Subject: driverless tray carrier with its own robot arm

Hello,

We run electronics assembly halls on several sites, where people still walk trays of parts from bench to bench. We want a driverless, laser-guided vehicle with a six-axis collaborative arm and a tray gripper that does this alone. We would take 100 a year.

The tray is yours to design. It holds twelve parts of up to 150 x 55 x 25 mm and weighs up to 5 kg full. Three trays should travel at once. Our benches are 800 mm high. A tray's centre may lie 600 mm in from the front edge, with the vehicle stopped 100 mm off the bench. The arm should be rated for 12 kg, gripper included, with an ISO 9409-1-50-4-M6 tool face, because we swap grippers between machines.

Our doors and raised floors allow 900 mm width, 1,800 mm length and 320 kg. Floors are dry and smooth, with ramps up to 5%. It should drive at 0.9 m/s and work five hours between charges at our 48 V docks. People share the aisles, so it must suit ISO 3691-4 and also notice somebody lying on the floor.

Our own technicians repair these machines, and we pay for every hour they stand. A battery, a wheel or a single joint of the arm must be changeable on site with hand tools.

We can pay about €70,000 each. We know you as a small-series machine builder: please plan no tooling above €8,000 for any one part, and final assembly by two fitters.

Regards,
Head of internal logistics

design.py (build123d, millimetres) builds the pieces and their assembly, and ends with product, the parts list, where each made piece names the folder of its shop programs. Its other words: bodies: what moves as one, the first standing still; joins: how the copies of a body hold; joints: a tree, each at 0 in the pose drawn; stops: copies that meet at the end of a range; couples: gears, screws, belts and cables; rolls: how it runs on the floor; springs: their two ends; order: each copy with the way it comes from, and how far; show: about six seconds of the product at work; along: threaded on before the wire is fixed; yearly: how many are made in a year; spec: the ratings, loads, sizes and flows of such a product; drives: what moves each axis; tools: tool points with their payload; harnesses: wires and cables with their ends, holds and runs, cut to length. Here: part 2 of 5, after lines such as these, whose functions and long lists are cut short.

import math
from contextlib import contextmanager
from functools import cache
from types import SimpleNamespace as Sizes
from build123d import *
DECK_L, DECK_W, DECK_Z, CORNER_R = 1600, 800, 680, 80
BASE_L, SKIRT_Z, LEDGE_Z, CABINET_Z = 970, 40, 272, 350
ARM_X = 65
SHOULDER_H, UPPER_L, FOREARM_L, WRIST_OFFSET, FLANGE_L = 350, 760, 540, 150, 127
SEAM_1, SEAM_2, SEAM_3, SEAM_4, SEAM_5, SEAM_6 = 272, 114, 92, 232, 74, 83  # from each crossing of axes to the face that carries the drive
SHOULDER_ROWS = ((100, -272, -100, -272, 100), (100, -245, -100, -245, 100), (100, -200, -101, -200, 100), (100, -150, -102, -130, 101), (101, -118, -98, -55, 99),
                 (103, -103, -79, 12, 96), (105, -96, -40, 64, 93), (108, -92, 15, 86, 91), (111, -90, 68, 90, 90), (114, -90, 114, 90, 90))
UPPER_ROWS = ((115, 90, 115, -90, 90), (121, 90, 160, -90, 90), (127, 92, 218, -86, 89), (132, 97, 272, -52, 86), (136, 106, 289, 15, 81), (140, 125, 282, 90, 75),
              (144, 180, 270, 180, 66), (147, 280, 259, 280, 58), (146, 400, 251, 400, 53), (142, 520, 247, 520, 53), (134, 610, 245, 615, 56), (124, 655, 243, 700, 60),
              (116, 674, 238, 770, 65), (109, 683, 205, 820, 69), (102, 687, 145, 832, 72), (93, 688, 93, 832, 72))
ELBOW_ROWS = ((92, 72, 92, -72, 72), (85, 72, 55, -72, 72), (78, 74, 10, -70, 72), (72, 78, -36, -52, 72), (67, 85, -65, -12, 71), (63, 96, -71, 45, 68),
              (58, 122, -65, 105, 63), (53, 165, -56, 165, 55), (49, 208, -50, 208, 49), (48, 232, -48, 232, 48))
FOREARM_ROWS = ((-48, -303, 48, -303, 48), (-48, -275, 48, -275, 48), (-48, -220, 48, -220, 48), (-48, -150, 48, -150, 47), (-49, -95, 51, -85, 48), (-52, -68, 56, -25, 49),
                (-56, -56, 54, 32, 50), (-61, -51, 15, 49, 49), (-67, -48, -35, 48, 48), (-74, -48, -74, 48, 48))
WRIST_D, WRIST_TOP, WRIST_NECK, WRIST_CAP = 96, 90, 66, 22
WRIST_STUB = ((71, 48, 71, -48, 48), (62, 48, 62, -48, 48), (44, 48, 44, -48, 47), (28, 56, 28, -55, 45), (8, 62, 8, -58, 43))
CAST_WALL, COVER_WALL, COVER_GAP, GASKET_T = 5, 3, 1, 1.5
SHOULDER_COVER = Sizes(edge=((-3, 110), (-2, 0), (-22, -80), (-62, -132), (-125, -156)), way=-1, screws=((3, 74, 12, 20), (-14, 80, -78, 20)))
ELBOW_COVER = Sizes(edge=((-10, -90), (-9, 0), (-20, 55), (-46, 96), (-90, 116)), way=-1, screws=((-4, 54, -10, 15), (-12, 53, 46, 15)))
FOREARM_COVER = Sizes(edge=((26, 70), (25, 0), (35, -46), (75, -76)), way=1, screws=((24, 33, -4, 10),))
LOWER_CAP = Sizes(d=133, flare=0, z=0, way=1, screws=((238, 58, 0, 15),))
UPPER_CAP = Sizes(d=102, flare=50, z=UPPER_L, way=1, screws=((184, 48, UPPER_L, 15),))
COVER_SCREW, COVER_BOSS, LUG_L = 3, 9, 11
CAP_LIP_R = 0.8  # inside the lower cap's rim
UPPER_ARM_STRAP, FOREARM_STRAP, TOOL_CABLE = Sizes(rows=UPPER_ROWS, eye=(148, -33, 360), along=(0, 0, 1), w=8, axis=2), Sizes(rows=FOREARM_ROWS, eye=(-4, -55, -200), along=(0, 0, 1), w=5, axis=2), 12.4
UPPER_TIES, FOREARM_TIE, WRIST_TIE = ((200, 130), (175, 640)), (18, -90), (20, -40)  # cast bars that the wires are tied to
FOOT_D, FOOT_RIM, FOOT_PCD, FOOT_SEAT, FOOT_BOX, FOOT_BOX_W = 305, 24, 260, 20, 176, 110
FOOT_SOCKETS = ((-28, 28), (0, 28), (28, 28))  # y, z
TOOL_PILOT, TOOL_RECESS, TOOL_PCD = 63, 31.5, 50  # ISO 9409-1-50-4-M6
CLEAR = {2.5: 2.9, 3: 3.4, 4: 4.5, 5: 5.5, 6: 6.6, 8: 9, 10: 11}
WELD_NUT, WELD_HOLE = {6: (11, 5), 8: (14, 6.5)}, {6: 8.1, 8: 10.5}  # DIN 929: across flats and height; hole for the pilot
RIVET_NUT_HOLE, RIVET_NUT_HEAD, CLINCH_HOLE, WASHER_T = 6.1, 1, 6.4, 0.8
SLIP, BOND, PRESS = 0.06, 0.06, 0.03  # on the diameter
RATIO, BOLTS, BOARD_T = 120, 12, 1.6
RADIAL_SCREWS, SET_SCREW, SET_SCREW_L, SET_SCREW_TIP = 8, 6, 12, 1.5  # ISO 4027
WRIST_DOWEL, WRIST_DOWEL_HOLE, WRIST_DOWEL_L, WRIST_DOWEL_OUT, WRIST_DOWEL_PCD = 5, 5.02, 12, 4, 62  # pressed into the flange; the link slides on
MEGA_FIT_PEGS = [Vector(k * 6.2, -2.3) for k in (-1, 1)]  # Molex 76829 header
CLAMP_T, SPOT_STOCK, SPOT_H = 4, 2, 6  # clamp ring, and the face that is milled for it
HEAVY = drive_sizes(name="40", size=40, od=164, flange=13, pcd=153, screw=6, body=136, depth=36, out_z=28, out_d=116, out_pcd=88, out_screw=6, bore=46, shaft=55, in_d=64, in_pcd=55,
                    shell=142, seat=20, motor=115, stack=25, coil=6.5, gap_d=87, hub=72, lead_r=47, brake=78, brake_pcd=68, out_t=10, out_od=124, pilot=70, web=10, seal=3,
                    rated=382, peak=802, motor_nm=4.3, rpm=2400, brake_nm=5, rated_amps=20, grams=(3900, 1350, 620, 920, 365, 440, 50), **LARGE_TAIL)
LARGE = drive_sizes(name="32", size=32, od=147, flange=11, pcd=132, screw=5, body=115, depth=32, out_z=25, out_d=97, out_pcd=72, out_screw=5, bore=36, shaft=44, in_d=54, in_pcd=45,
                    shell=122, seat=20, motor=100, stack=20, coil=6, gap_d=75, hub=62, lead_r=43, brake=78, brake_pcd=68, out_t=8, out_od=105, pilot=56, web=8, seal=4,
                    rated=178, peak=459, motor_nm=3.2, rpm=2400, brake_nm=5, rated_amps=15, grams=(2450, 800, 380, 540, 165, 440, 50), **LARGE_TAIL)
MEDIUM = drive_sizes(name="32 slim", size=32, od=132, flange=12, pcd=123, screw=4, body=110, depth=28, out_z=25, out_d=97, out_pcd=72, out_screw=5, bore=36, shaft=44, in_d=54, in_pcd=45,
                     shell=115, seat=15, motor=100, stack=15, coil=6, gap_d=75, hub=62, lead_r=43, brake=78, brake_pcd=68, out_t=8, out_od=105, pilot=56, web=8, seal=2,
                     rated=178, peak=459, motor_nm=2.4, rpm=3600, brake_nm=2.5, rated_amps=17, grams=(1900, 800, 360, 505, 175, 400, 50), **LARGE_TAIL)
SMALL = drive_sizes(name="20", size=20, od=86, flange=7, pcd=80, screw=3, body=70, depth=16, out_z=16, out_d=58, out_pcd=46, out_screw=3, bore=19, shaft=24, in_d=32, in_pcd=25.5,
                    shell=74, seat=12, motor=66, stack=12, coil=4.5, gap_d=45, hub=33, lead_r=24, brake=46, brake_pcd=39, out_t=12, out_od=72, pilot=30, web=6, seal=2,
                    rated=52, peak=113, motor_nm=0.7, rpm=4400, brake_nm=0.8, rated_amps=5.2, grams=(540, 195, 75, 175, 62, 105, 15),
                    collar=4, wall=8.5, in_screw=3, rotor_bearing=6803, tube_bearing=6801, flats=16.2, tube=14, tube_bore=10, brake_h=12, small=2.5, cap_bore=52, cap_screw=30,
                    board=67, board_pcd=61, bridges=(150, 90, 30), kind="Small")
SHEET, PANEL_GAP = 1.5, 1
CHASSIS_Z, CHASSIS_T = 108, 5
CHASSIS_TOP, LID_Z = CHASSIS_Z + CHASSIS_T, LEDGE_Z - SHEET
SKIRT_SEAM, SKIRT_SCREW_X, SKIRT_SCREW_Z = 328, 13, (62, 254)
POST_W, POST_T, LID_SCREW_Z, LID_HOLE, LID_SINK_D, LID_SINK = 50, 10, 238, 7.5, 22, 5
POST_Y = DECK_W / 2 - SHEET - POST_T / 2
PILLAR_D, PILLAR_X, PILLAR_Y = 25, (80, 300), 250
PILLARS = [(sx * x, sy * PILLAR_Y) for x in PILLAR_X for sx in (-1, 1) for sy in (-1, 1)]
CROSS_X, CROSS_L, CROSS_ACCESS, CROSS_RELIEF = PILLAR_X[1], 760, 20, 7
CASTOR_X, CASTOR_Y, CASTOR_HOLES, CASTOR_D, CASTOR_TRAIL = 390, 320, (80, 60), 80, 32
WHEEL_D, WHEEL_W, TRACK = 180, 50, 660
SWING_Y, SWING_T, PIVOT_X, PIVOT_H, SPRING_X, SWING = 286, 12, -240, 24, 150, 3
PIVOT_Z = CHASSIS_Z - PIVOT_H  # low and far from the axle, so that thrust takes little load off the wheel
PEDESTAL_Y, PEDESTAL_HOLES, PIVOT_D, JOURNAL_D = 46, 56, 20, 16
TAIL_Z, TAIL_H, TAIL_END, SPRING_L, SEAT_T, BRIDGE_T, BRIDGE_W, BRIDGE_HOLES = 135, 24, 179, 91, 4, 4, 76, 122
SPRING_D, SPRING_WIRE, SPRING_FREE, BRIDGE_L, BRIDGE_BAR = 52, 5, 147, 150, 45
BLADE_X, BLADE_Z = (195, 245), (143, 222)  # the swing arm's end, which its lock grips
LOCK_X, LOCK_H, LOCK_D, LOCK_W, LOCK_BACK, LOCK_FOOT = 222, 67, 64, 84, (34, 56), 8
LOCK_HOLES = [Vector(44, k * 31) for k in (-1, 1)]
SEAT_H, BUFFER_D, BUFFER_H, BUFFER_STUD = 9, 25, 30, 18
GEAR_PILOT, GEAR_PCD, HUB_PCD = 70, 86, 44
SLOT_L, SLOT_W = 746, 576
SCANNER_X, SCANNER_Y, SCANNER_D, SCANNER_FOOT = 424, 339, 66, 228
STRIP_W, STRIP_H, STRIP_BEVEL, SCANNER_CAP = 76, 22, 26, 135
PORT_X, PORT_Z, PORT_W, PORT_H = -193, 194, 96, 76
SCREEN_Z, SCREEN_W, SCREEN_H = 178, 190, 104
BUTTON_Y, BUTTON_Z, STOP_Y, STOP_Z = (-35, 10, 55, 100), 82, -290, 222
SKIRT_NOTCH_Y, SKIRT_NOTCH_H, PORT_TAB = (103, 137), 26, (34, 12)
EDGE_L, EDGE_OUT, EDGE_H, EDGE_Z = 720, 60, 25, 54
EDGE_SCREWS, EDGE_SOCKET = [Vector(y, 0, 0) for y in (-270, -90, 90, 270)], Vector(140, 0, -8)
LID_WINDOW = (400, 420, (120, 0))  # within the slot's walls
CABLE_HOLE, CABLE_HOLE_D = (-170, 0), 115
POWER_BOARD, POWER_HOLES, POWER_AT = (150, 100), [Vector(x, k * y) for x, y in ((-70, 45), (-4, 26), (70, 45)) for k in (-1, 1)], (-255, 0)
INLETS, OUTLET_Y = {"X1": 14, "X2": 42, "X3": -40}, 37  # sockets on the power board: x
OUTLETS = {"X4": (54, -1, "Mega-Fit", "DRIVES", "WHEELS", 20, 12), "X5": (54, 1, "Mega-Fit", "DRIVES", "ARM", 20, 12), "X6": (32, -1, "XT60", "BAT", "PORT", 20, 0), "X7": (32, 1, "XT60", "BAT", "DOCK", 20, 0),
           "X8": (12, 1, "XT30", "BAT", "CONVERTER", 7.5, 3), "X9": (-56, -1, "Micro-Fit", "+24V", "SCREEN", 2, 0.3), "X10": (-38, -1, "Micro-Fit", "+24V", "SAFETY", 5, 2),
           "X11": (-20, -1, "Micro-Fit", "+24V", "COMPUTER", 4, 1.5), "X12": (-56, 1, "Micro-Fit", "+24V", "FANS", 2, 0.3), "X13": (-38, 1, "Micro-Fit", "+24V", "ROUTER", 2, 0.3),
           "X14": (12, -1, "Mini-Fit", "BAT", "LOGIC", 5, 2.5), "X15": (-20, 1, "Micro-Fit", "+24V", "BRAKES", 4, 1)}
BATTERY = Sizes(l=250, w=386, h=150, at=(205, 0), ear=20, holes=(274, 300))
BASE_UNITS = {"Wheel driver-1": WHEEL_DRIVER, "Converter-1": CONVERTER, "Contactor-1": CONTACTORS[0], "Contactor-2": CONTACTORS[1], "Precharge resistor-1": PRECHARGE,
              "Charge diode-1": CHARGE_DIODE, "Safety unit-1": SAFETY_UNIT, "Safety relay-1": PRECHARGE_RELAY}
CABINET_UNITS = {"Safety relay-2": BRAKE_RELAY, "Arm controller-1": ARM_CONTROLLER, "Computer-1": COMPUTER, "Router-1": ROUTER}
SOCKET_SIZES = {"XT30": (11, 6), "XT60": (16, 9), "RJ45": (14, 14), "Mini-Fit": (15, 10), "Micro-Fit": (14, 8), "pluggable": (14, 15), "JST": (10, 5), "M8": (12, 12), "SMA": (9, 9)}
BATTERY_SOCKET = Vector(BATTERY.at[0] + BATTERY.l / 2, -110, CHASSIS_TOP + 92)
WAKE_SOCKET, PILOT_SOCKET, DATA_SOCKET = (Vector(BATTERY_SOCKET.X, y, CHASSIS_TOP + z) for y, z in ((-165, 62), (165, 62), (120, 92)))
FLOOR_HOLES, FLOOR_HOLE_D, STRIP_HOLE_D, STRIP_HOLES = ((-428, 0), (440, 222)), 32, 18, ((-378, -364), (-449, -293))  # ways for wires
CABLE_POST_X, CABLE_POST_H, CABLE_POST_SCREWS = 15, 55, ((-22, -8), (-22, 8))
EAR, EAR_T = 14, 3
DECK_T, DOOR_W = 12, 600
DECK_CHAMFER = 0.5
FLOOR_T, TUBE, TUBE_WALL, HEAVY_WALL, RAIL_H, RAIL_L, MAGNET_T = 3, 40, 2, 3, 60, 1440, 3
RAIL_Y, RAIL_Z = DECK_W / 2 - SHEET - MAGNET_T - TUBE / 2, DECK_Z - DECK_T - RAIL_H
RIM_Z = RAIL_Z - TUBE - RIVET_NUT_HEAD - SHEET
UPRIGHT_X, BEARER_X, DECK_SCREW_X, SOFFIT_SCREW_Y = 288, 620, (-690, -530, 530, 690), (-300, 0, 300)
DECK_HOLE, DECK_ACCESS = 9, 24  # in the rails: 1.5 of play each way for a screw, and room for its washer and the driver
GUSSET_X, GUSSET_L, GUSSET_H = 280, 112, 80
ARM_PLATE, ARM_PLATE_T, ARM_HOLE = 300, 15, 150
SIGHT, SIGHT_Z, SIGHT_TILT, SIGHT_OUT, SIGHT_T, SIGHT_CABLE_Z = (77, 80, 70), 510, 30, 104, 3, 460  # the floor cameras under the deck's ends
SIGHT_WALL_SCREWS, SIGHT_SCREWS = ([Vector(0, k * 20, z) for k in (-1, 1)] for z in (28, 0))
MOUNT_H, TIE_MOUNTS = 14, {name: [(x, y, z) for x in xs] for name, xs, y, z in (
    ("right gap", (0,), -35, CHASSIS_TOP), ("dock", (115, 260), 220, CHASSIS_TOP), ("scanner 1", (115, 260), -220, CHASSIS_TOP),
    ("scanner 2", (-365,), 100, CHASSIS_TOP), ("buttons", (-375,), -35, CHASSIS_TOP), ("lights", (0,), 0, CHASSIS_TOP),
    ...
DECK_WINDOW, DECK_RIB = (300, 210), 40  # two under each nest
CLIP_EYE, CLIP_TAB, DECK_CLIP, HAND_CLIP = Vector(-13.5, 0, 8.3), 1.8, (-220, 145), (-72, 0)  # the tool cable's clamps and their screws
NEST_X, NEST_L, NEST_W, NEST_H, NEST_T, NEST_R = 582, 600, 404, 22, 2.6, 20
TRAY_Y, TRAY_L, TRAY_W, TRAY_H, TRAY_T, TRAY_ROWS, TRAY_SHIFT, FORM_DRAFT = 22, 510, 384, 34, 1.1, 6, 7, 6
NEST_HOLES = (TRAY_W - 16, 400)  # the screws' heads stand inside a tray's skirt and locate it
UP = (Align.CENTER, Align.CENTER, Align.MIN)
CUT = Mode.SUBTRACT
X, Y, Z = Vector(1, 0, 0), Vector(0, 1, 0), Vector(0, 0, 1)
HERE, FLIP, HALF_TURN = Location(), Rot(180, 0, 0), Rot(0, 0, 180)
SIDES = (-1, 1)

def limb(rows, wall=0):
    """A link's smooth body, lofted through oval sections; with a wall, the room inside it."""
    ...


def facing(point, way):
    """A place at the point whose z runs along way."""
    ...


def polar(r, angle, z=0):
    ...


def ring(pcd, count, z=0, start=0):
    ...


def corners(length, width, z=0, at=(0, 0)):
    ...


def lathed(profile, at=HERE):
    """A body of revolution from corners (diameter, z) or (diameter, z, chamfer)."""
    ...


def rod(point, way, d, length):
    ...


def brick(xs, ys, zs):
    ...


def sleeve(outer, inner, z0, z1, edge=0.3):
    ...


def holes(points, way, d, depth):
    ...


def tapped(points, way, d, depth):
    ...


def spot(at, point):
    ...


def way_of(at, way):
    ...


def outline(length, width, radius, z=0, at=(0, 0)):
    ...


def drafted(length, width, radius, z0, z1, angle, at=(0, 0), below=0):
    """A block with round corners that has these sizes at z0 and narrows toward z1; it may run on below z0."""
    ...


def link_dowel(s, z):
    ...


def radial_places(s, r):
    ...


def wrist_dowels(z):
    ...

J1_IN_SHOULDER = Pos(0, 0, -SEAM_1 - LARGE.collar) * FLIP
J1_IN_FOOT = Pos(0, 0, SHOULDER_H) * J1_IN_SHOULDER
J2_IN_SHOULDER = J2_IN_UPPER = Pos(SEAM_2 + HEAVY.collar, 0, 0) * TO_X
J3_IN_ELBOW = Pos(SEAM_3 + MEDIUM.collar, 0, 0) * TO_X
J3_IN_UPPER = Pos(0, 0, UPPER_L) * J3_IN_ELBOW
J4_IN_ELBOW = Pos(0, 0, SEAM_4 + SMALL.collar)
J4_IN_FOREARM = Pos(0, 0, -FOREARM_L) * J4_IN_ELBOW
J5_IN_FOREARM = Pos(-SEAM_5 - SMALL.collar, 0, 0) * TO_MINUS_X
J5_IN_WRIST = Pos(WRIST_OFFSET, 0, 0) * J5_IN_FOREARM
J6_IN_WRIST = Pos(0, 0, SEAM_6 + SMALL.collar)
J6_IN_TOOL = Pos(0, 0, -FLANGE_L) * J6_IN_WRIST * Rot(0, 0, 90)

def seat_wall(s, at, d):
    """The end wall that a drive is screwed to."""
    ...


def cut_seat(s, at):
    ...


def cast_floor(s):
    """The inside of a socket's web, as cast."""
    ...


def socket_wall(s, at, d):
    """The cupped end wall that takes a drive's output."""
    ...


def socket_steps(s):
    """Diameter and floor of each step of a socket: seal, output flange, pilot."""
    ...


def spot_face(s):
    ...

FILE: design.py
def cut_socket(s, at, blind=False):
    profile, top = [(0, s.skirt_z)], s.skirt_z
    for d, floor in socket_steps(s)[:2 if blind else 3]:
        profile += [(d + 1.2, top), (d, top + 0.6), (d, floor)]
        top = floor
    profile[0:1] = [(0, s.skirt_z - 1), (s.seal_d + 1.2, s.skirt_z - 1)]
    add(lathed([*profile, (0, top)], at), mode=CUT)
    if s.radial:
        for place in radial_places(s, WRIST_D / 2 + 1):
            holes([(at * place).position], way_of(at * place, -Z), SET_SCREW, (WRIST_D - s.out_od) / 2 + 2)
        pins = [spot(at, p) for p in wrist_dowels(s.link_z)]
        holes(pins, way_of(at, Z), WRIST_DOWEL_HOLE, WRIST_DOWEL_OUT + 0.6 if blind else s.web)  # the blind ones have flat floors
    else:
        holes([spot(at, p) for p in ring(s.out_pcd, BOLTS, s.link_z)], way_of(at, Z), CLEAR[s.out_screw], s.web)
        holes([spot(at, link_dowel(s, s.link_z))], way_of(at, Z), s.out_screw + 0.1, s.web)
        holes([spot(at, (0, 0, s.link_z + s.web))], way_of(at, Z), spot_face(s), SPOT_H)


def cover_zone(c, gap=0):
    """All that lies on a cover's side of its edge."""
    if not hasattr(c, "edge"):
        return lathed([(0, gap), (c.d - 2 * gap, gap), (c.d + c.flare - 2 * gap, 100), (0, 100)], facing((c.screws[0][0], 0, c.z), X))
    points = [Vector(x, -150, z) for x, z in c.edge]
    edge = Edge.make_spline(points)
    points = [p + Y.cross(edge.tangent_at(p)) * gap * c.way * math.copysign(1, c.edge[-1][1]) for p in points]
    far = [Vector(c.way * 200, -150, p.Z) for p in (points[-1], points[0])]
    return Solid.extrude(Face(Wire([Edge.make_spline(points), *Wire.make_polygon([points[-1], *far, points[0]], close=False).edges()])), Y * 300)


def cover_screws(c):
    """Seat on the casting, and length of the boss, for each screw."""
    return [(Vector(x, side * y, z), boss) for x, y, z, boss in c.screws for side in SIDES]


def cover_lugs(c):
    return [brick((p.X, p.X - c.way * LUG_L), (p.Y - math.copysign(5, p.Y), p.Y * 3), (p.Z - 6, p.Z + 6)) for p, _ in cover_screws(c)]


def cut_opening(c):
    add(cover_zone(c), mode=CUT)
    tapped([p for p, _ in cover_screws(c)], X * -c.way, COVER_SCREW, 7)


def cover(rows, c):
    with BuildPart() as lid:
        add(limb(rows))
        add(cover_zone(c, COVER_GAP), mode=Mode.INTERSECT)
        add(limb(rows, COVER_WALL).cut(*(rod(p, X * c.way, COVER_BOSS + 1, 120) for p, _ in cover_screws(c))), mode=CUT)
        for p, boss in cover_screws(c):
            add(rod(p, X * c.way, COVER_BOSS - 1, boss - 1))
            add(lathed([(0, -1), (CLEAR[COVER_SCREW], -1), (CLEAR[COVER_SCREW], boss), (6.6, boss), (6.6, 120), (0, 120)], facing(p, X * c.way)), mode=CUT)
    return lid.part


def make_gasket(rows, c):
    """Stuck to a cover's edge; the casting squeezes it by a third."""
    with BuildPart() as gasket:
        add(limb(rows) & cover_zone(c, COVER_GAP - GASKET_T))
        add(cover_zone(c, COVER_GAP), mode=CUT)
        add(limb(rows, COVER_WALL), mode=CUT)
    return gasket.part


def tie_bar(x, z):
    return rod((x, -100, z), Y, 8, 200)


def shoulder_room():
    return limb(SHOULDER_ROWS, CAST_WALL).cut(seat_wall(LARGE, J1_IN_SHOULDER, 220), seat_wall(HEAVY, J2_IN_SHOULDER, 184), *cover_lugs(SHOULDER_COVER))


def make_shoulder_housing():
    with BuildPart() as housing:
        add(limb(SHOULDER_ROWS))
        add(shoulder_room(), mode=CUT)
        cut_opening(SHOULDER_COVER)
        cut_seat(LARGE, J1_IN_SHOULDER)
        cut_seat(HEAVY, J2_IN_SHOULDER)
    return housing.part


def upper_arm_room():
    return limb(UPPER_ROWS, CAST_WALL).cut(socket_wall(HEAVY, J2_IN_UPPER, 200), socket_wall(MEDIUM, J3_IN_UPPER, 160), *cover_lugs(LOWER_CAP), *cover_lugs(UPPER_CAP), *(tie_bar(*t) for t in UPPER_TIES))


def make_upper_arm():
    with BuildPart() as link:
        add(limb(UPPER_ROWS))
        add(upper_arm_room(), mode=CUT)
        cut_opening(LOWER_CAP)
        cut_opening(UPPER_CAP)
        cut_socket(HEAVY, J2_IN_UPPER)
        cut_socket(MEDIUM, J3_IN_UPPER)
    return link.part


def elbow_room():
    return limb(ELBOW_ROWS, CAST_WALL).cut(seat_wall(MEDIUM, J3_IN_ELBOW, 160), seat_wall(SMALL, J4_IN_ELBOW, 110), *cover_lugs(ELBOW_COVER))


def make_elbow_housing():
    with BuildPart() as housing:
        add(limb(ELBOW_ROWS))
        add(elbow_room(), mode=CUT)
        cut_opening(ELBOW_COVER)
        cut_seat(MEDIUM, J3_IN_ELBOW)
        cut_seat(SMALL, J4_IN_ELBOW)
    return housing.part


def forearm_room():
    return limb(FOREARM_ROWS, CAST_WALL).cut(socket_wall(SMALL, J4_IN_FOREARM, 110), seat_wall(SMALL, J5_IN_FOREARM, 110), *cover_lugs(FOREARM_COVER), tie_bar(*FOREARM_TIE))


def make_forearm():
    with BuildPart() as link:
        add(limb(FOREARM_ROWS))
        add(forearm_room(), mode=CUT)
        cut_opening(FOREARM_COVER)
        cut_socket(SMALL, J4_IN_FOREARM)
        cut_seat(SMALL, J5_IN_FOREARM)
    return link.part


def wrist_barrel(wall=0):
    r, neck = WRIST_D / 2 - wall, WRIST_NECK / 2 - wall
    shoulder = Edge.make_spline([(-r, 0, -40), (-neck, 0, -WRIST_TOP)], [-Z, Vector(0.4, 0, -1).normalized()])
    rest = Wire.make_polygon([(-neck, 0, -WRIST_TOP), (0, 0, -WRIST_TOP), (0, 0, SEAM_6), (-r, 0, SEAM_6), (-r, 0, -40)], close=False)
    return Solid.revolve(Face(Wire([shoulder, *rest.edges()])), 360, Axis.Z)


def wrist_body():
    return wrist_barrel().fuse(limb(WRIST_STUB))


def wrist_room():
    return wrist_barrel(CAST_WALL).cut(socket_wall(SMALL, J5_IN_WRIST, 84), seat_wall(SMALL, J6_IN_WRIST, 110), rod((0, 0, -WRIST_TOP + 11), -Z, 100, 12), tie_bar(*WRIST_TIE))


WRIST_MOUTH, WRIST_CAP_PCD = 44, 54


def make_wrist_housing():
    with BuildPart() as housing:
        add(wrist_body())
        add(wrist_room(), mode=CUT)
        cut_socket(SMALL, J5_IN_WRIST)
        cut_seat(SMALL, J6_IN_WRIST)
        holes([(0, 0, -WRIST_TOP)], Z, WRIST_MOUTH, 12)
        tapped(ring(WRIST_CAP_PCD, 3, -WRIST_TOP), Z, COVER_SCREW, 7)
    return housing.part


def make_shoulder_cover():
    return cover(SHOULDER_ROWS, SHOULDER_COVER)


def make_elbow_cover():
    return cover(ELBOW_ROWS, ELBOW_COVER)


def make_forearm_cover():
    return cover(FOREARM_ROWS, FOREARM_COVER)


def make_lower_link_cap():
    """Its rim meets the inside at a flat angle, so that edge is rounded."""
    with BuildPart() as cap:
        add(cover(UPPER_ROWS, LOWER_CAP))
        rim = cap.faces().filter_by(GeomType.CYLINDER).sort_by(SortBy.AREA)[-1]
        fillet(rim.edges().filter_by(GeomType.BSPLINE).sort_by(Axis.X)[:2].sort_by(Axis.Y), CAP_LIP_R)
    return cap.part


def make_upper_link_cap():
    return cover(UPPER_ROWS, UPPER_CAP)


def make_wrist_cap():
    """The flared knob by which the arm is led; the key pad lies in its top."""
    with BuildPart() as cap:
        add(lathed([(WRIST_MOUTH, 0), (WRIST_NECK, 0), (WRIST_NECK - 2, 5), (WRIST_NECK + 2, 11), (WRIST_NECK + 14, WRIST_CAP - 5), (WRIST_NECK + 14, WRIST_CAP, 2),
                    (WRIST_MOUTH, WRIST_CAP), (WRIST_MOUTH, WRIST_CAP - 3), (WRIST_MOUTH - 8, WRIST_CAP - 3), (WRIST_MOUTH - 8, WRIST_CAP - 6)]))
        holes(ring(WRIST_CAP_PCD, 3), Z, CLEAR[COVER_SCREW], WRIST_CAP)
        holes(ring(WRIST_CAP_PCD, 3, 15), Z, 6.4, WRIST_CAP)
    return cap.part


def make_strap(c):
    """Goes round a link, with an eye for the tool cable."""
    eye = Vector(c.eye) - Vector(c.along) * c.w / 2
    band = [(at - c.w / 2, at + c.w / 2) if k == c.axis else (at - 200, at + 200) for k, at in enumerate(c.eye)]
    with BuildPart() as strap:
        add(limb(c.rows, -1.5) & brick(*band))
        add(rod(eye, c.along, TOOL_CABLE + 7, c.w))
        holes([eye], c.along, TOOL_CABLE, c.w)
        add(limb(c.rows), mode=CUT)
    return strap.part


def make_key_pad():
    with BuildPart() as pad:
        Cylinder(WRIST_MOUTH / 2 - 0.3, 3, align=UP)
        add(rod((0, 0, 0), -Z, 30, 5))
        add([rod(p, Z, 10, 1) for p in ring(26, 4, 3)])
    return pad.part


def make_tool_flange():
    """ISO 9409-1-50-4-M6."""
    back = spot(J6_IN_TOOL, (0, 0, SMALL.skirt_z)).Z
    with BuildPart() as flange:
        add(lathed([(20, back), (WRIST_D, back, 0.5), (WRIST_D, -12), (WRIST_D - 12, -6), (TOOL_PILOT, -6), (TOOL_PILOT, 0, 0.5), (TOOL_RECESS, 0, 0.5), (TOOL_RECESS, -6), (20, -6)]))
        cut_socket(SMALL, J6_IN_TOOL, blind=True)
        holes(ring(TOOL_PCD, 4, 0, 45), -Z, 6, 12)
        holes([polar(TOOL_PCD / 2, 0)], -Z, 6, 12)
    return flange.part


FOOT_H = SHOULDER_H - SEAM_1 - 1
FOOT_BOLTS, FOOT_DOWELS = ring(FOOT_PCD, 4, 0, 45), ring(FOOT_PCD, 2, 0, 90)


def foot_body():
    r, neck = FOOT_D / 2, SHOULDER_ROWS[0][4]
    with BuildPart(mode=Mode.PRIVATE) as body:
        with BuildSketch(Plane.XZ):
            with BuildLine():
                Polyline((neck, FOOT_H), (0, FOOT_H), (0, 0), (r, 0), (r - 1, FOOT_RIM - 6))
                Spline((r - 1, FOOT_RIM - 6), (r - 12, FOOT_RIM + 12), (neck + 12, FOOT_H - 22), (neck, FOOT_H), tangents=((-0.06, 1), (-0.15, 1)))
            make_face()
        revolve(axis=Axis.Z)
        box = drafted(110, FOOT_BOX_W, 14, 0, FOOT_H - 1, 2, (55 - FOOT_BOX, 0))
        add(box.split(Plane((-FOOT_BOX, 0, 54), z_dir=(-0.18, 0, 1)), Keep.BOTTOM))  # socket box
    return body.part


def foot_room():
    under = spot(J1_IN_FOOT, (0, 0, cast_floor(LARGE))).Z
    room = lathed([(0, -8), (FOOT_D - 22, -8), (FOOT_D - 26, 24), (212, 48), (176, 48), (168, 44), (LARGE.body + 14, under), (0, under)])
    box = drafted(90, FOOT_BOX_W - 14, 10, -8, 46, 2, (45 + 7 - FOOT_BOX, 0))
    bosses = [drafted(64, 34, 16, 60, -9, 3, (FOOT_PCD / 2 + 15, 0)).rotate(Axis.Z, angle) for angle in (45, 90, 135, 225, 270, 315)]
    return room.fuse(box).cut(*bosses)


def make_foot():
    with BuildPart() as foot:
        add(foot_body())
        add(foot_room(), mode=CUT)
        cut_socket(LARGE, J1_IN_FOOT)
        holes(FOOT_BOLTS, Z, CLEAR[10], FOOT_H)
        holes([p + Z * FOOT_SEAT for p in FOOT_BOLTS], Z, 20, FOOT_H)
        holes(FOOT_DOWELS, Z, 8.1, 12)
        for y, z in FOOT_SOCKETS:
            holes([(3 - FOOT_BOX, y, z)], -X, 22, 5)
            holes([(3 - FOOT_BOX, y, z)], X, 16, 10)  # M16 x 1.5
    return foot.part


def make_panel_socket():
    """M12 socket with an M16 x 1.5 mounting thread."""
    with BuildPart() as socket:
        add(lathed([(0, -10), (16, -10), (16, 0), (20, 0), (20, 4), (13, 4), (13, 12), (0, 12)]))
    return socket.part


# ---------------------------------------------------------------- chassis and running gear
def ear_holes(u, z=0, placed=True):
    return corners(u.l - 20, u.w + EAR, z, u.at if placed else (0, 0))


CASTORS = corners(2 * CASTOR_X, 2 * CASTOR_Y)
CASTOR_SCREWS = [p for c in CASTORS for p in corners(*CASTOR_HOLES, 0, (c.X, c.Y))]
PEDESTAL_SCREWS = [p for side in SIDES for p in corners(PEDESTAL_HOLES, 2 * PEDESTAL_Y, 0, (PIVOT_X, side * SWING_Y))]
BRIDGE_SCREWS = [Vector(SPRING_X, side * SWING_Y + k * BRIDGE_HOLES / 2) for side in SIDES for k in SIDES]
LOCK_SCREWS = [p + Vector(LOCK_X, side * SWING_Y) for side in SIDES for p in LOCK_HOLES]
POSTS = corners(2 * SKIRT_SEAM, 2 * POST_Y)
SCANNER_AT = Pos(SCANNER_X, -SCANNER_Y, 0) * Rot(0, 0, -45)
STAND_FEET, STAND_TOP = [Vector(-66, y * 18, 0) for y in SIDES], [Vector(0, y * 18, 0) for y in SIDES]
BATTERY_SCREWS = corners(*BATTERY.holes, 0, BATTERY.at)
CROSS_RELIEFS = [Vector(-p.Y, p.X + CROSS_X, TUBE / 2) for u in BASE_UNITS.values() for p in ear_holes(u) if abs(p.X + CROSS_X) < TUBE / 2]  # under the tips of the units' screws
BOTH_ENDS = (HERE, HALF_TURN)
SEAT_Z = TAIL_Z + TAIL_H
BRIDGE_H = SEAT_Z + SPRING_L + 2 * SEAT_T - CHASSIS_TOP


def make_chassis_plate():
    with BuildPart() as plate:
        with BuildSketch():
            RectangleRounded(BASE_L - 30, 2 * POST_Y - POST_T, CORNER_R - 12)
            for side in SIDES:
                with Locations((0, side * 170)):
                    RectangleRounded(112, 230, 10, mode=CUT)
                with Locations((0, side * 342)):  # open to the side, so that the wheel comes off
                    RectangleRounded(220, 140, 10, mode=CUT)
        extrude(amount=CHASSIS_T)
        holes(PILLARS, Z, CLEAR[10], CHASSIS_T)
        holes(FLOOR_HOLES, Z, FLOOR_HOLE_D, CHASSIS_T)
        holes(CASTOR_SCREWS + BRIDGE_SCREWS + LOCK_SCREWS, Z, WELD_HOLE[8], CHASSIS_T)
        holes(PEDESTAL_SCREWS, Z, WELD_HOLE[6], CHASSIS_T)
        holes([p for u in BASE_UNITS.values() for p in ear_holes(u)] + BATTERY_SCREWS, Z, 5, CHASSIS_T)
        holes([spot(end * SCANNER_AT, p) for end in BOTH_ENDS for p in STAND_FEET], Z, 4, CHASSIS_T)
        holes([p + Vector(POWER_AT) for p in POWER_HOLES], Z, 3, CHASSIS_T)
    return plate.part


def box_tube(height, wall, length):
    """Along x, about its middle."""
    with BuildPart(mode=Mode.PRIVATE) as tube:
        with BuildSketch(Plane.YZ):
            RectangleRounded(TUBE, height, 2 * wall)
            RectangleRounded(TUBE - 2 * wall, height - 2 * wall, wall, mode=CUT)
        extrude(amount=length / 2, both=True)
    return tube.part


def make_spine():
    with BuildPart() as tube:
        add(box_tube(TUBE, HEAVY_WALL, 2 * CROSS_X - TUBE))
        holes([(0, 0, 0)], -Z, 4.2, TUBE)  # vent
    return tube.part


def make_cross_tube():
    """Runs from castor to castor under two pillars, whose screws go in through it. With 1000 N on a castor the plate bears 126 MPa at most."""
    with BuildPart() as tube:
        add(box_tube(TUBE, HEAVY_WALL, CROSS_L))
        holes([(k * PILLAR_Y, 0, -TUBE / 2) for k in SIDES], Z, CROSS_ACCESS, TUBE)
        holes(CROSS_RELIEFS, -Z, CROSS_RELIEF, HEAVY_WALL)
    return tube.part


def make_skirt_post():
    with BuildPart() as post:
        add(brick((-POST_W / 2, POST_W / 2), (-POST_T / 2, POST_T / 2), (SKIRT_Z + 8, LID_Z)))
        holes([(side * SKIRT_SCREW_X, -POST_T / 2, z) for side in SIDES for z in SKIRT_SCREW_Z], Y, 4, POST_T)
        holes([(0, POST_T / 2, LID_SCREW_Z)], -Y, LID_HOLE, POST_T)  # the lid's screw has room for what welding pulls
        holes([(0, POST_T / 2, LID_SCREW_Z)], -Y, LID_SINK_D, LID_SINK)
    return post.part


def make_pillar():
    height = CABINET_Z - FLOOR_T - CHASSIS_TOP
    with BuildPart() as pillar:
        Cylinder(PILLAR_D / 2, height, align=UP)
        tapped([(0, 0, 0)], Z, 10, 20)
        tapped([(0, 0, height)], -Z, 10, 20)
    return pillar.part


def make_swing_arm():
    """Drawn flat: y is the height above the floor."""
    axle, pivot, (near, far), (low, high) = WHEEL_D / 2, PIVOT_Z, BLADE_X, BLADE_Z
    with BuildPart() as arm:
        with BuildSketch() as shape:
            Polygon((PIVOT_X - 22, pivot - 22), (-40, axle - 54), (40, axle - 54), (102, TAIL_Z), (TAIL_END, TAIL_Z), (far, low), (far, high), (near, high), (near, SEAT_Z),
                    (-40, SEAT_Z), (-95, pivot + 13), (PIVOT_X - 22, pivot + 21), align=None)
            fillet(shape.vertices().filter_by_position(Axis.X, -300, 110), 14)
            fillet(shape.vertices().filter_by_position(Axis.X, near, far), 6)
        extrude(amount=SWING_T / 2, both=True)
        holes([(PIVOT_X, pivot, -SWING_T)], Z, PIVOT_D, 2 * SWING_T)
        holes([(0, axle, -SWING_T)], Z, GEAR_PILOT + 0.5, 2 * SWING_T)
        holes([p + Y * axle for p in ring(GEAR_PCD, 6, -SWING_T)], Z, 6, 2 * SWING_T)
        tapped([(SPRING_X, SEAT_Z, 0)], -Y, 6, 11)
    return arm.part


def make_pivot_shaft():
    d, journal, shoulder, end = PIVOT_D - SLIP, JOURNAL_D - SLIP, PEDESTAL_Y - 9.2, PEDESTAL_Y + 10
    with BuildPart() as shaft:
        add(lathed([(0, -end), (journal, -end, 1), (journal, -shoulder), (d, -shoulder, 0.6), (d, shoulder, 0.6), (journal, shoulder), (journal, end, 1), (0, end)]))
    return shaft.part


def make_pedestal():
    with BuildPart() as block:
        add(brick((-37, 37), (-9, 9), (0, 10)))
        add(brick((-18, 18), (-9, 9), (0, PIVOT_H)))
        add(rod((0, -9, PIVOT_H), Y, 36, 18))
        add(lathed([(0, -9), (JOURNAL_D + 1.2, -9), (JOURNAL_D, -8.4), (JOURNAL_D, 8.4), (JOURNAL_D + 1.2, 9), (0, 9)], facing((0, 0, PIVOT_H), Y)), mode=CUT)
        holes([(k * PEDESTAL_HOLES / 2, 0, 0) for k in SIDES], Z, CLEAR[6], 10)
    return block.part


def make_spring_seat():
    flange, spigot = SPRING_D + 4, SPRING_D - 2 * SPRING_WIRE - 2
    with BuildPart() as seat:
        add(lathed([(CLEAR[6], 0), (flange, 0, 0.5), (flange, SEAT_T, 0.5), (spigot, SEAT_T), (spigot, SEAT_H, 1), (CLEAR[6], SEAT_H)]))
    return seat.part


def make_rubber_buffer():
    """Its stud holds a spring seat. Two face each other inside the spring and meet at full bump."""
    with BuildPart() as buffer:
        add(lathed([(0, -BUFFER_STUD), (6, -BUFFER_STUD, 0.7), (6, 0), (BUFFER_D, 0), (BUFFER_D, BUFFER_H), (0, BUFFER_H)]))
    return buffer.part


def make_wheel_spring():
    with BuildPart() as spring:
        Cylinder(SPRING_D / 2, SPRING_L, align=UP)
        Cylinder(SPRING_D / 2 - SPRING_WIRE, SPRING_L, align=UP, mode=CUT)
    return spring.part


def make_swing_lock():
    """A floating caliper, drawn closed: springs press a pad on each side of the swing arm, and two coils draw them back."""
    with BuildPart() as lock:
        add(brick(LOCK_BACK, (-LOCK_W / 2, LOCK_W / 2), (0, LOCK_FOOT)))
        add(brick(LOCK_BACK, (-20, 20), (0, LOCK_H + 22)))
        for side in SIDES:
            add(brick((0, LOCK_BACK[1]), (side * (SWING_T / 2 + 2), side * 20), (LOCK_H - 22, LOCK_H + 22)))
            add(lathed([(0, SWING_T / 2), (30, SWING_T / 2, 1), (30, SWING_T / 2 + 2), (LOCK_D, SWING_T / 2 + 2), (LOCK_D, LOCK_W / 2, 2), (0, LOCK_W / 2)], facing((0, 0, LOCK_H), Y * side)))
        holes(LOCK_HOLES, Z, CLEAR[8], LOCK_FOOT)
    return lock.part


def folded_strip(points, thickness, width):
    """A strip whose middle runs through the points (x, z), bent at a radius of 1.25 thicknesses."""
    with BuildPart(mode=Mode.PRIVATE) as strip:
        with BuildLine() as path:
            FilletPolyline(*[(x, 0, z) for x, z in points], radius=1.75 * thickness)
        with BuildSketch(Plane(path.line @ 0, x_dir=Y, z_dir=path.line % 0)):
            Rectangle(width, thickness)
        sweep(path=path.wire())
    return strip.part


def make_spring_bridge():
    half, low, high, foot = (BRIDGE_W + BRIDGE_T) / 2, BRIDGE_T / 2, BRIDGE_H + BRIDGE_T / 2, BRIDGE_L / 2
    with BuildPart() as bridge:
        add(folded_strip([(-foot, low), (-half, low), (-half, high), (half, high), (half, low), (foot, low)], BRIDGE_T, BRIDGE_BAR))
        holes([(k * BRIDGE_HOLES / 2, 0, 0) for k in SIDES], Z, CLEAR[8], BRIDGE_T)
        holes([(0, 0, BRIDGE_H)], Z, WELD_HOLE[6], BRIDGE_T)
    return bridge.part


HUB_Z = TRACK / 2 - SWING_Y + SWING_T / 2 - 4


def make_wheel_drive():
    """Braked servo motor and planetary gear; z = 0 is the flange that lies on the swing arm."""
    with BuildPart() as case:
        add(lathed([(0, -62), (72, -62, 2), (72, -8), (100, -8), (100, 0), (GEAR_PILOT, 0), (GEAR_PILOT, HUB_Z - 6, 1), (58.1, HUB_Z - 6), (58.1, 4), (0, 4)]))
        extrude(outline(60, 60, 6, -62), amount=-145)
        holes(ring(GEAR_PCD, 6), -Z, CLEAR[6], 8)
    return case.part


def make_wheel_hub():
    with BuildPart() as hub:
        add(lathed([(0, 4.1), (58, 4.1), (58, HUB_Z, 0.5), (28 - SLIP, HUB_Z), (28 - SLIP, HUB_Z + 6, 0.8), (0, HUB_Z + 6)]))
        holes(ring(HUB_PCD, 6, HUB_Z), -Z, 6, 12)
    return hub.part


def make_drive_wheel():
    half = WHEEL_W / 2
    with BuildPart() as wheel:
        add(lathed([(28, -4), (136, -4), (140, -half), (WHEEL_D, -half, 4), (WHEEL_D, half, 4), (140, half), (136, 4), (28, 4)]))
        holes(ring(HUB_PCD, 6, -4), Z, CLEAR[6], 8)
    return wheel.part


def make_castor_plate():
    with BuildPart() as plate:
        extrude(outline(100, 85, 8, CHASSIS_Z), amount=-4)
        add(rod((0, 0, CHASSIS_Z - 4), -Z, 64, 6))
        add(rod((0, 0, CHASSIS_Z - 10), -Z, 20, 8))
        holes(corners(*CASTOR_HOLES, CHASSIS_Z), -Z, CLEAR[8], 4)
    return plate.part


def make_castor_fork():
    top, axle = CHASSIS_Z - 10.1, CASTOR_D / 2
    with BuildPart() as fork:
        with BuildSketch(Plane.XZ):
            Polygon((22, top - 6), (-24, top - 6), (-CASTOR_TRAIL - 14, axle - 4), (-CASTOR_TRAIL, axle - 14), (-CASTOR_TRAIL + 16, axle - 6), align=None)
        extrude(amount=20, both=True)
        add(brick((-70, 40), (-16.2, 16.2), (0, top - 6)), mode=CUT)
        add(sleeve(64, 20.1, top - 8, top))
        add(rod((-CASTOR_TRAIL, -22, axle), Y, 12, 44))
    return fork.part


def make_castor_wheel():
    with BuildPart() as wheel:
        add(lathed([(12.1, -16), (26, -16), (30, -9), (58, -9), (62, -15), (CASTOR_D, -15, 3), (CASTOR_D, 15, 3), (62, 15), (58, 9), (30, 9), (26, 16), (12.1, 16)]))
    return wheel.part

def make_unit(u, fins=0):
    """A bought electrical unit: a case between two mounting ears, with its sockets on top."""
    with BuildPart() as case:
        extrude(outline(u.l, u.w, 4), amount=u.h)
        extrude(outline(u.l - 6, u.w + 2 * EAR, 3), amount=EAR_T)
        holes(ear_holes(u, placed=False), Z, CLEAR[5], EAR_T)
        for kind, x, y in u.sockets.values():
            extrude(outline(*SOCKET_SIZES[kind.split()[0]], 1, u.h, (x, y)), amount=-2, mode=CUT)
        for x in getattr(u, "studs", ()):
            add(rod((x, 0, u.h), Z, 6, 12))
        for side in SIDES if fins else ():
            add([brick((side * u.l / 2, side * (u.l / 2 - 5)), (y - 2, y + 2), (8, u.h)) for y in ((k - (fins - 1) / 2) * (u.w - 20) / fins for k in range(fins))], mode=CUT)
    return case.part


def make_battery():
    """Slides in from the dock end: the slots in its rear ear go under two shoulder screws. Handle and sockets are in front."""
    u, origin = BATTERY, Vector(*BATTERY.at, CHASSIS_TOP)
    with BuildPart() as pack:
        extrude(outline(u.l, u.w, 4), amount=u.h)
        extrude(outline(u.l + 2 * u.ear, u.w - 12, 3), amount=EAR_T)
        holes(corners(*u.holes)[2:], Z, CLEAR[5], EAR_T)
        with BuildSketch():
            with Locations(corners(*u.holes)[:2]):
                SlotCenterPoint((-10, 0), (0, 0), 7.4)
                Polygon((-9, -7), (-4, -3.5), (-4, 3.5), (-9, 7), align=None)
        extrude(amount=EAR_T, mode=CUT)
        grip = outline(60, 130, 12, u.h - 45, (u.l / 2, 0)) - outline(44, 114, 4, u.h - 45, (u.l / 2, 0))
        extrude(grip, amount=12)
        with Locations(BATTERY_SOCKET - origin):
            Box(4, 36, 17, mode=CUT)
        with Locations(WAKE_SOCKET - origin, PILOT_SOCKET - origin, DATA_SOCKET - origin):
            Box(4, *SOCKET_SIZES["Micro-Fit"], mode=CUT)
    return pack.part


def make_tie_mount():
    with BuildPart() as pad:
        extrude(outline(20, 20, 2), amount=1.5)
        extrude(outline(10, 10, 1), amount=MOUNT_H)
        with Locations((0, 0, MOUNT_H - 2.5)):
            Box(12, 4, 2, mode=CUT)
            Box(4, 12, 2, mode=CUT)
    return pad.part


def make_grommet(hole, t):
    with BuildPart() as bush:
        add(lathed([(hole - 4, -2, 0.8), (hole + 5, -2, 0.8), (hole + 5, 0), (hole, 0), (hole, t), (hole + 5, t), (hole + 5, t + 2, 0.8), (hole - 4, t + 2, 0.8)]))
    return bush.part


def make_snap_bushing():
    d = STRIP_HOLE_D - 0.3
    with BuildPart() as bush:
        add(lathed([(d - 2, 1.5, 0.6), (d + 4, 1.5), (d + 4, 0), (d, 0), (d, -SHEET - 0.2), (d + 1.5, -SHEET - 0.2), (d - 0.4, -8), (d - 2, -8)]))
        with Locations((0, 0, -4)):
            Box(2 * d, 3, 8, mode=CUT)
            Box(3, 2 * d, 8, mode=CUT)
    return bush.part


def make_cable_post():
    """Holds the arm's wires just above the cabinet's floor, so that J1 twists half a metre of them."""
    with BuildPart() as post:
        add(folded_strip([(-32, 1), (-4, 1), (-4, CABLE_POST_H)], 2, 30))
        holes(CABLE_POST_SCREWS, Z, CLEAR[5], 2)
        holes([(0, k * 6, CABLE_POST_H - 8) for k in SIDES], -X, 4.5, 6)
    return post.part


def power_board_outline():
    with BuildPart(mode=Mode.PRIVATE) as board:
        extrude(outline(*POWER_BOARD, 3), amount=BOARD_T)
        holes(POWER_HOLES, Z, 3.2, BOARD_T)
    return board.part


def make_power_board():
    with BuildPart() as board:
        add(power_board_outline())
        holes([(INLETS[name] + k * 7, 0) for name in ("X1", "X2") for k in SIDES], Z, 4.4, BOARD_T)  # the 6 mm2 wires are soldered in here
        holes([p + Vector(x, side * OUTLET_Y) for x, side, kind, *_ in OUTLETS.values() if kind == "Mega-Fit" for p in MEGA_FIT_PEGS], Z, 3, BOARD_T)
    return board.part


def make_scanner_stand():
    height = SCANNER_FOOT - CHASSIS_TOP
    with BuildPart() as stand:
        add(folded_strip([(-76, 1.5), (-44, 1.5), (-44, height - 1.5), (22, height - 1.5)], 3, 56))
        holes(STAND_FEET, Z, 5.2, 3)
        holes([p + Z * height for p in STAND_TOP], -Z, CLEAR[5], 3)
    return stand.part


# ---------------------------------------------------------------- the base's covers and fittings
def make_scanner():
    top = CABINET_Z - FLOOR_T - 4 - SCANNER_FOOT
    with BuildPart() as scanner:
        extrude(outline(68, 68, 14), amount=38)
        add(lathed([(0, 38), (SCANNER_D, 38), (SCANNER_D, top - 42), (SCANNER_D - 8, top - 38), (SCANNER_D, top - 8), (SCANNER_D, top, 2), (0, top)]))
        holes(STAND_TOP, Z, 5, 9)
    return scanner.part


def wrap(length, width, radius, start, z0, z1):
    """Sheet rolled round the +x end of an outline, from x = start on."""
    with BuildPart(mode=Mode.PRIVATE) as band:
        with BuildSketch(Plane.XY.offset(z0)):
            RectangleRounded(length, width, radius)
            RectangleRounded(length - 2 * SHEET, width - 2 * SHEET, radius - SHEET, mode=CUT)
            with Locations((start, 0)):
                Rectangle(length, 2 * width, align=(Align.MIN, Align.CENTER), mode=Mode.INTERSECT)
        extrude(amount=z1 - z0)
    return band.part


def end_skirt():
    add(wrap(BASE_L, DECK_W, CORNER_R, SKIRT_SEAM + PANEL_GAP / 2, SKIRT_Z, LID_Z))
    holes([(SKIRT_SEAM + SKIRT_SCREW_X, -DECK_W, z) for z in SKIRT_SCREW_Z], Y, 5.2, 2 * DECK_W)
    holes([(BASE_L / 2, -STOP_Y, STOP_Z)], -X, 22.3, SHEET)  # IEC 60947-5-1 panel hole


def make_panel_skirt():
    """Drawn at +x like the other end; it is fitted at -x."""
    wall = (BASE_L / 2 - 5, BASE_L / 2 + 5)
    with BuildPart() as skirt:
        end_skirt()
        add(brick(wall, (7 - SCREEN_W / 2, SCREEN_W / 2 - 7), (SCREEN_Z - SCREEN_H / 2 + 7, SCREEN_Z + SCREEN_H / 2 - 7)), mode=CUT)
        holes([(BASE_L / 2, -y, BUTTON_Z) for y in BUTTON_Y], -X, 16.3, SHEET)
        add([brick(wall, (-y, -y - 6), (BUTTON_Z - 20, BUTTON_Z + 20)) for y in range(145, 240, 18)], mode=CUT)  # vents
        add(brick(wall, SKIRT_NOTCH_Y, (SKIRT_Z, SKIRT_Z + SKIRT_NOTCH_H)), mode=CUT)
    return skirt.part


def make_dock_skirt():
    with BuildPart() as skirt:
        end_skirt()
        add(brick((BASE_L / 2 - 5, BASE_L / 2 + 5), (-50, 50), (BUTTON_Z - 14, BUTTON_Z + 14)), mode=CUT)  # charging contacts
        holes([(BASE_L / 2, y * 60, BUTTON_Z) for y in SIDES] + [(BASE_L / 2, p.X, EDGE_Z) for p in EDGE_SCREWS], -X, CLEAR[4], SHEET)
        holes([(BASE_L / 2, EDGE_SOCKET.X, EDGE_Z)], -X, 11, SHEET)
    return skirt.part


def side_skirt():
    half = SKIRT_SEAM - PANEL_GAP / 2
    add(brick((-half, half), (-DECK_W / 2, SHEET - DECK_W / 2), (SKIRT_Z, LID_Z)))
    holes([(k * (SKIRT_SEAM - SKIRT_SCREW_X), -DECK_W / 2, z) for k in SIDES for z in SKIRT_SCREW_Z], Y, 5.2, SHEET)


def make_side_skirt():
    with BuildPart() as skirt:
        side_skirt()
    return skirt.part


def make_port_skirt():
    with BuildPart() as skirt:
        side_skirt()
        add(brick((PORT_X - PORT_W / 2 + 5, PORT_X + PORT_W / 2 - 5), (-DECK_W, 0), (PORT_Z - PORT_H / 2 + 5, PORT_Z + PORT_H / 2 - 5)), mode=CUT)
    return skirt.part


def make_charge_port():
    """A recessed socket; z = 0 is the panel's outside."""
    with BuildPart() as port:
        extrude(outline(PORT_W, PORT_H, 5), amount=2.5)
        extrude(outline(PORT_W - 10.6, PORT_H - 10.6, 3), amount=-26)
        extrude(outline(PORT_W - 16, PORT_H - 16, 3, 2.5), amount=-25, mode=CUT)
        extrude(outline(38, 18, 2, -23), amount=16)
        holes([(k * 8, 0, -7) for k in SIDES], -Z, 11, 12)
    return port.part


def make_port_flap():
    """The charging socket's dust cover, with a tab for the finger."""
    wide, long = PORT_TAB
    with BuildPart() as flap:
        with BuildSketch(Plane.XY.offset(2.5)):
            RectangleRounded(PORT_W - 6, PORT_H - 6, 4)
            with Locations((0, -PORT_H / 2)):
                Ellipse(wide / 2, long)
        extrude(amount=2)
    return flap.part


def make_safety_edge():
    """A hollow rubber profile on an aluminium rail; z = 0 is the skirt's outside."""
    half = EDGE_H / 2
    with BuildPart() as edge:
        with BuildSketch(Plane.YZ) as profile:
            Polygon((-half, 0), (half, 0), (half, 16), (half - 3, EDGE_OUT), (3 - half, EDGE_OUT), (-half, 16), align=None)
            fillet(profile.vertices().group_by(Axis.Y)[-1], 8)
        extrude(amount=EDGE_L / 2, both=True)
        add(rod(EDGE_SOCKET, Z, 10, -EDGE_SOCKET.Z))
        holes(EDGE_SCREWS, Z, 4, 9)
    return edge.part


def make_charge_contacts():
    with BuildPart() as block:
        extrude(outline(136, 36, 3, -SHEET), amount=-12)
        for k in SIDES:
            extrude(outline(34, 24, 2, -SHEET, (k * 30, 0)), amount=4)
        extrude(outline(10, 24, 2, -SHEET), amount=3)  # the pilot closes last and opens first
        holes([(k * 60, 0, -SHEET) for k in SIDES], -Z, 4, 9)
    return block.part


def make_screen():
    with BuildPart() as screen:
        extrude(outline(SCREEN_W, SCREEN_H, 5), amount=4)
        extrude(outline(SCREEN_W - 14.6, SCREEN_H - 14.6, 2), amount=-28)
        extrude(outline(SCREEN_W - 26, SCREEN_H - 20, 1, 4), amount=-1, mode=CUT)
    return screen.part


def make_push_button():
    with BuildPart() as button:
        add(lathed([(0, -26), (16, -26), (16, 0), (20, 0), (20, 3, 1), (14, 3), (14, 5, 0.5), (0, 5)]))
    return button.part


def make_stop_button():
    with BuildPart() as button:
        add(lathed([(0, -42), (22, -42), (22, 0), (30, 0), (30, 10), (22, 12), (22, 17), (44, 19), (44, 27), (34, 32), (0, 34)]))
    return button.part


def make_panel_nut(d):
    with BuildPart() as nut:
        with BuildSketch():
            RegularPolygon(d / 2 + 3, 6, major_radius=False)
            Circle(d / 2, mode=CUT)
        extrude(amount=4)
    return nut.part


def make_lid():
    with BuildPart() as lid:
        extrude(outline(BASE_L, DECK_W, CORNER_R), amount=SHEET)
        holes(PILLARS, Z, PILLAR_D + 2, SHEET)
        holes([(end * SCANNER_AT).position for end in BOTH_ENDS], Z, SCANNER_D + 3, SHEET)
        holes([CABLE_HOLE], Z, CABLE_HOLE_D, SHEET)
        extrude(outline(*LID_WINDOW[:2], 40, 0, LID_WINDOW[2]), amount=SHEET, mode=CUT)
        holes([spot(end, p) for end in BOTH_ENDS for p in STRIP_HOLES], Z, STRIP_HOLE_D, SHEET)
    return lid.part


def make_lid_bracket():
    """Hangs from the lid behind a skirt post; x = 0 is the post's inner face."""
    with BuildPart() as bracket:
        add(folded_strip([(-20, LID_Z - SHEET / 2), (-SHEET / 2, LID_Z - SHEET / 2), (-SHEET / 2, LID_SCREW_Z - 10)], SHEET, 24))
        holes([(0, 0, LID_SCREW_Z)], -X, CLINCH_HOLE, SHEET)
    return bracket.part


def make_slot_wall():
    return wrap(SLOT_L, SLOT_W, 90, PANEL_GAP / 2, LEDGE_Z, CABINET_Z - FLOOR_T - 1)


# The diffuser's section: from the base's edge inward, and up from the lid.
DIFFUSER = ((0, 0), (2, 0), (2, 5), (STRIP_BEVEL + 1, STRIP_H - 2.5), (STRIP_W - 3, STRIP_H - 2.5), (STRIP_W - 3, 2), (STRIP_W - 14, 2), (STRIP_W - 14, 0), (STRIP_W, 0), (STRIP_W, STRIP_H), (STRIP_BEVEL, STRIP_H), (0, 6))
SIDE_STRIP, END_STRIP = BASE_L - CORNER_R - SCANNER_CAP - 2, DECK_W - CORNER_R - SCANNER_CAP - 2


def diffuser(length):
    with BuildPart() as strip:
        with BuildSketch(Plane.YZ):
            Polygon(*DIFFUSER, align=None)
        extrude(amount=length, dir=X)
    return strip.part


def make_side_diffuser():
    return diffuser(SIDE_STRIP)


def make_end_diffuser():
    return diffuser(END_STRIP)


def make_led_strip(length):
    with BuildPart() as tape:
        add(brick((50, length - 50), (30, 42), (0, 3)))
    return tape.part


def corner_cap(size):
    """Carries the light strip's bevel round a corner; the origin is the centre of the corner's radius."""
    reach = size - CORNER_R
    body = Solid.make_loft([outline(400 - 2 * less, 400 - 2 * less, CORNER_R - less, z, (CORNER_R - 200, CORNER_R - 200)).outer_wire() for less, z in ((0, 0), (0, 6), (STRIP_BEVEL, STRIP_H))], True)
    room = Solid.make_loft([outline(400 - 2 * less, 400 - 2 * less, CORNER_R - less, z, (CORNER_R - 200, CORNER_R - 200)).outer_wire() for less, z in ((8, 0), (8, 7), (STRIP_BEVEL + 1, STRIP_H - 3))], True)
    add(body.cut(room))
    add(brick((-reach, CORNER_R), (-reach, CORNER_R), (0, STRIP_H)), mode=Mode.INTERSECT)


def make_corner_cap():
    with BuildPart() as cap:
        corner_cap(CORNER_R)
    return cap.part


def make_scanner_cap():
    with BuildPart() as cap:
        corner_cap(SCANNER_CAP)
        holes([(SCANNER_X - BASE_L / 2 + CORNER_R, SCANNER_Y - DECK_W / 2 + CORNER_R)], Z, SCANNER_D + 2, STRIP_H)
    return cap.part


# ---------------------------------------------------------------- cabinet and deck
FLOOR_NUTS = [p for u in CABINET_UNITS.values() for p in ear_holes(u)] + [Vector(p) + X * CABLE_POST_X for p in CABLE_POST_SCREWS]


def make_cabinet_floor():
    with BuildPart() as plate:
        extrude(outline(BASE_L, DECK_W, CORNER_R), amount=FLOOR_T)
        holes(PILLARS, Z, CLEAR[10], FLOOR_T)
        holes([CABLE_HOLE], Z, CABLE_HOLE_D, FLOOR_T)
        holes(FLOOR_NUTS, Z, CLINCH_HOLE, FLOOR_T)
        for side in SIDES:  # fingers reach a door's flange here
            extrude(outline(90, 38, 10, 0, (0, side * (DECK_W / 2 - 25))), amount=FLOOR_T, mode=CUT)
    return plate.part


def make_upright():
    with BuildPart() as tube:
        add(box_tube(TUBE, TUBE_WALL, RAIL_Z - CABINET_Z))
        holes([(0, 0, 0)], Z, 4.2, TUBE)  # vent
    return tube.part


def make_gusset():
    """Leads an upright's load inward to its pillar."""
    with BuildPart() as gusset:
        with BuildSketch():
            Polygon((0, 8), (8, 0), (GUSSET_L, 0), (GUSSET_L, 15), (15, GUSSET_H), (0, GUSSET_H), align=None)
        extrude(amount=FLOOR_T / 2, both=True)
    return gusset.part


def make_deck_rail():
    with BuildPart() as tube:
        add(box_tube(RAIL_H, TUBE_WALL, RAIL_L))
        holes([(x, 0, 0) for x in DECK_SCREW_X], Z, DECK_HOLE, RAIL_H)
        holes([(x, 0, 0) for x in DECK_SCREW_X], -Z, DECK_ACCESS, RAIL_H)
    return tube.part


def make_bearer():
    with BuildPart() as tube:
        add(box_tube(TUBE, TUBE_WALL, 2 * RAIL_Y + TUBE))
        holes([(y, 0, 0) for y in SOFFIT_SCREW_Y], -Z, RIVET_NUT_HOLE, TUBE)
    return tube.part


def make_arm_beam():
    with BuildPart() as tube:
        add(box_tube(TUBE, HEAVY_WALL, 2 * RAIL_Y - TUBE))
        holes([(0, 0, 0)], -Z, 4.2, TUBE)  # vent
    return tube.part


def make_arm_plate():
    with BuildPart() as plate:
        extrude(outline(ARM_PLATE, ARM_PLATE, 10), amount=ARM_PLATE_T)
        holes([(0, 0)], Z, ARM_HOLE, ARM_PLATE_T)
        holes(FOOT_BOLTS, Z, 10, ARM_PLATE_T)
    return plate.part


DECK_SCREWS = [Vector(x, k * RAIL_Y) for x in DECK_SCREW_X for k in SIDES]
NEST_SCREWS = [p for k in SIDES for p in corners(*NEST_HOLES, 0, (k * NEST_X, TRAY_Y))]


def make_deck():
    with BuildPart() as deck:
        extrude(outline(DECK_L, DECK_W, CORNER_R), amount=DECK_T)
        chamfer(deck.edges().filter_by(Plane.XY), DECK_CHAMFER)
        holes([(ARM_X, 0)], Z, ARM_HOLE, DECK_T)
        holes([p + X * ARM_X for p in FOOT_BOLTS], Z, CLEAR[10], DECK_T)
        holes([p + X * ARM_X for p in FOOT_DOWELS], Z, 8, DECK_T)
        holes(NEST_SCREWS, Z, 6, DECK_T)
        tapped(DECK_SCREWS, Z, 6, 7.5)
        holes([DECK_CLIP], Z, 5, DECK_T)
        for p in corners(2 * NEST_X, DECK_WINDOW[1] + DECK_RIB, 0, (0, TRAY_Y)):
            extrude(outline(*DECK_WINDOW, 25, 0, (p.X, p.Y)), amount=DECK_T, mode=CUT)
    return deck.part


def make_cabinet_shell():
    with BuildPart() as shell:
        add(wrap(BASE_L, DECK_W, CORNER_R, DOOR_W / 2 + PANEL_GAP, CABINET_Z, RIM_Z))
        holes([p + Vector(BASE_L / 2, 0, SIGHT_Z) for p in SIGHT_WALL_SCREWS], -X, CLINCH_HOLE, SHEET)
        holes([(BASE_L / 2, 0, SIGHT_CABLE_Z)], -X, STRIP_HOLE_D, SHEET)
    return shell.part


SIGHT_SHELF = Pos(SIGHT_T / 2, 0, 0) * Rot(0, SIGHT_TILT, 0) * Pos(SIGHT_OUT, 0, 0)


def make_floor_camera_bracket():
    with BuildPart() as bracket:
        tip = spot(SIGHT_SHELF, (20, 0, 0))
        add(folded_strip([(SIGHT_T / 2, 48), (SIGHT_T / 2, 0), (tip.X, tip.Z)], SIGHT_T, 60))
        holes(SIGHT_WALL_SCREWS, X, CLEAR[5], SIGHT_T)
        holes([spot(SIGHT_SHELF, p - Z * SIGHT_T) for p in SIGHT_SCREWS], way_of(SIGHT_SHELF, Z), CLEAR[5], 2 * SIGHT_T)
    return bracket.part


def make_floor_camera():
    """Hangs by its top and looks along x."""
    length, width, height = SIGHT
    with BuildPart() as camera:
        extrude(outline(length, width, 6), amount=-height)
        with BuildSketch(Plane.YZ.offset(length / 2)):
            with Locations((0, -height / 2)):
                RectangleRounded(width - 20, height - 16, 8)
        extrude(amount=-1.5, mode=CUT)
        holes(SIGHT_SCREWS, -Z, 5, 9)
    return camera.part


def make_aerial():
    with BuildPart() as aerial:
        add(lathed([(0, -14), (16, -14), (16, 0), (34, 0), (34, 8), (27, 12), (24, 60, 4), (0, 60)]))
    return aerial.part


P_CLIP_D = 12  # diameter of the cable, pipe or hose that it holds
P_CLIP_W = 12  # width of the steel band
P_CLIP_T = 0.8  # thickness of the band
P_CLIP_LINER = 1.5  # thickness of the rubber under the band
P_CLIP_BEND = 1.5  # inner radius of the upper leg's bend
P_CLIP_HOLE = 5.3  # screw hole
P_CLIP_HX = 13.5  # from the bundle's axis to the screw
P_CLIP_END = 19.5  # from the bundle's axis to the legs' end
P_CLIP_RUN = 5.93  # straight rubber on the lower leg
P_CLIP_ARC = 289  # how far the rubber goes round the loop
P_CLIP_WIDE = 14.4  # width over the rubber
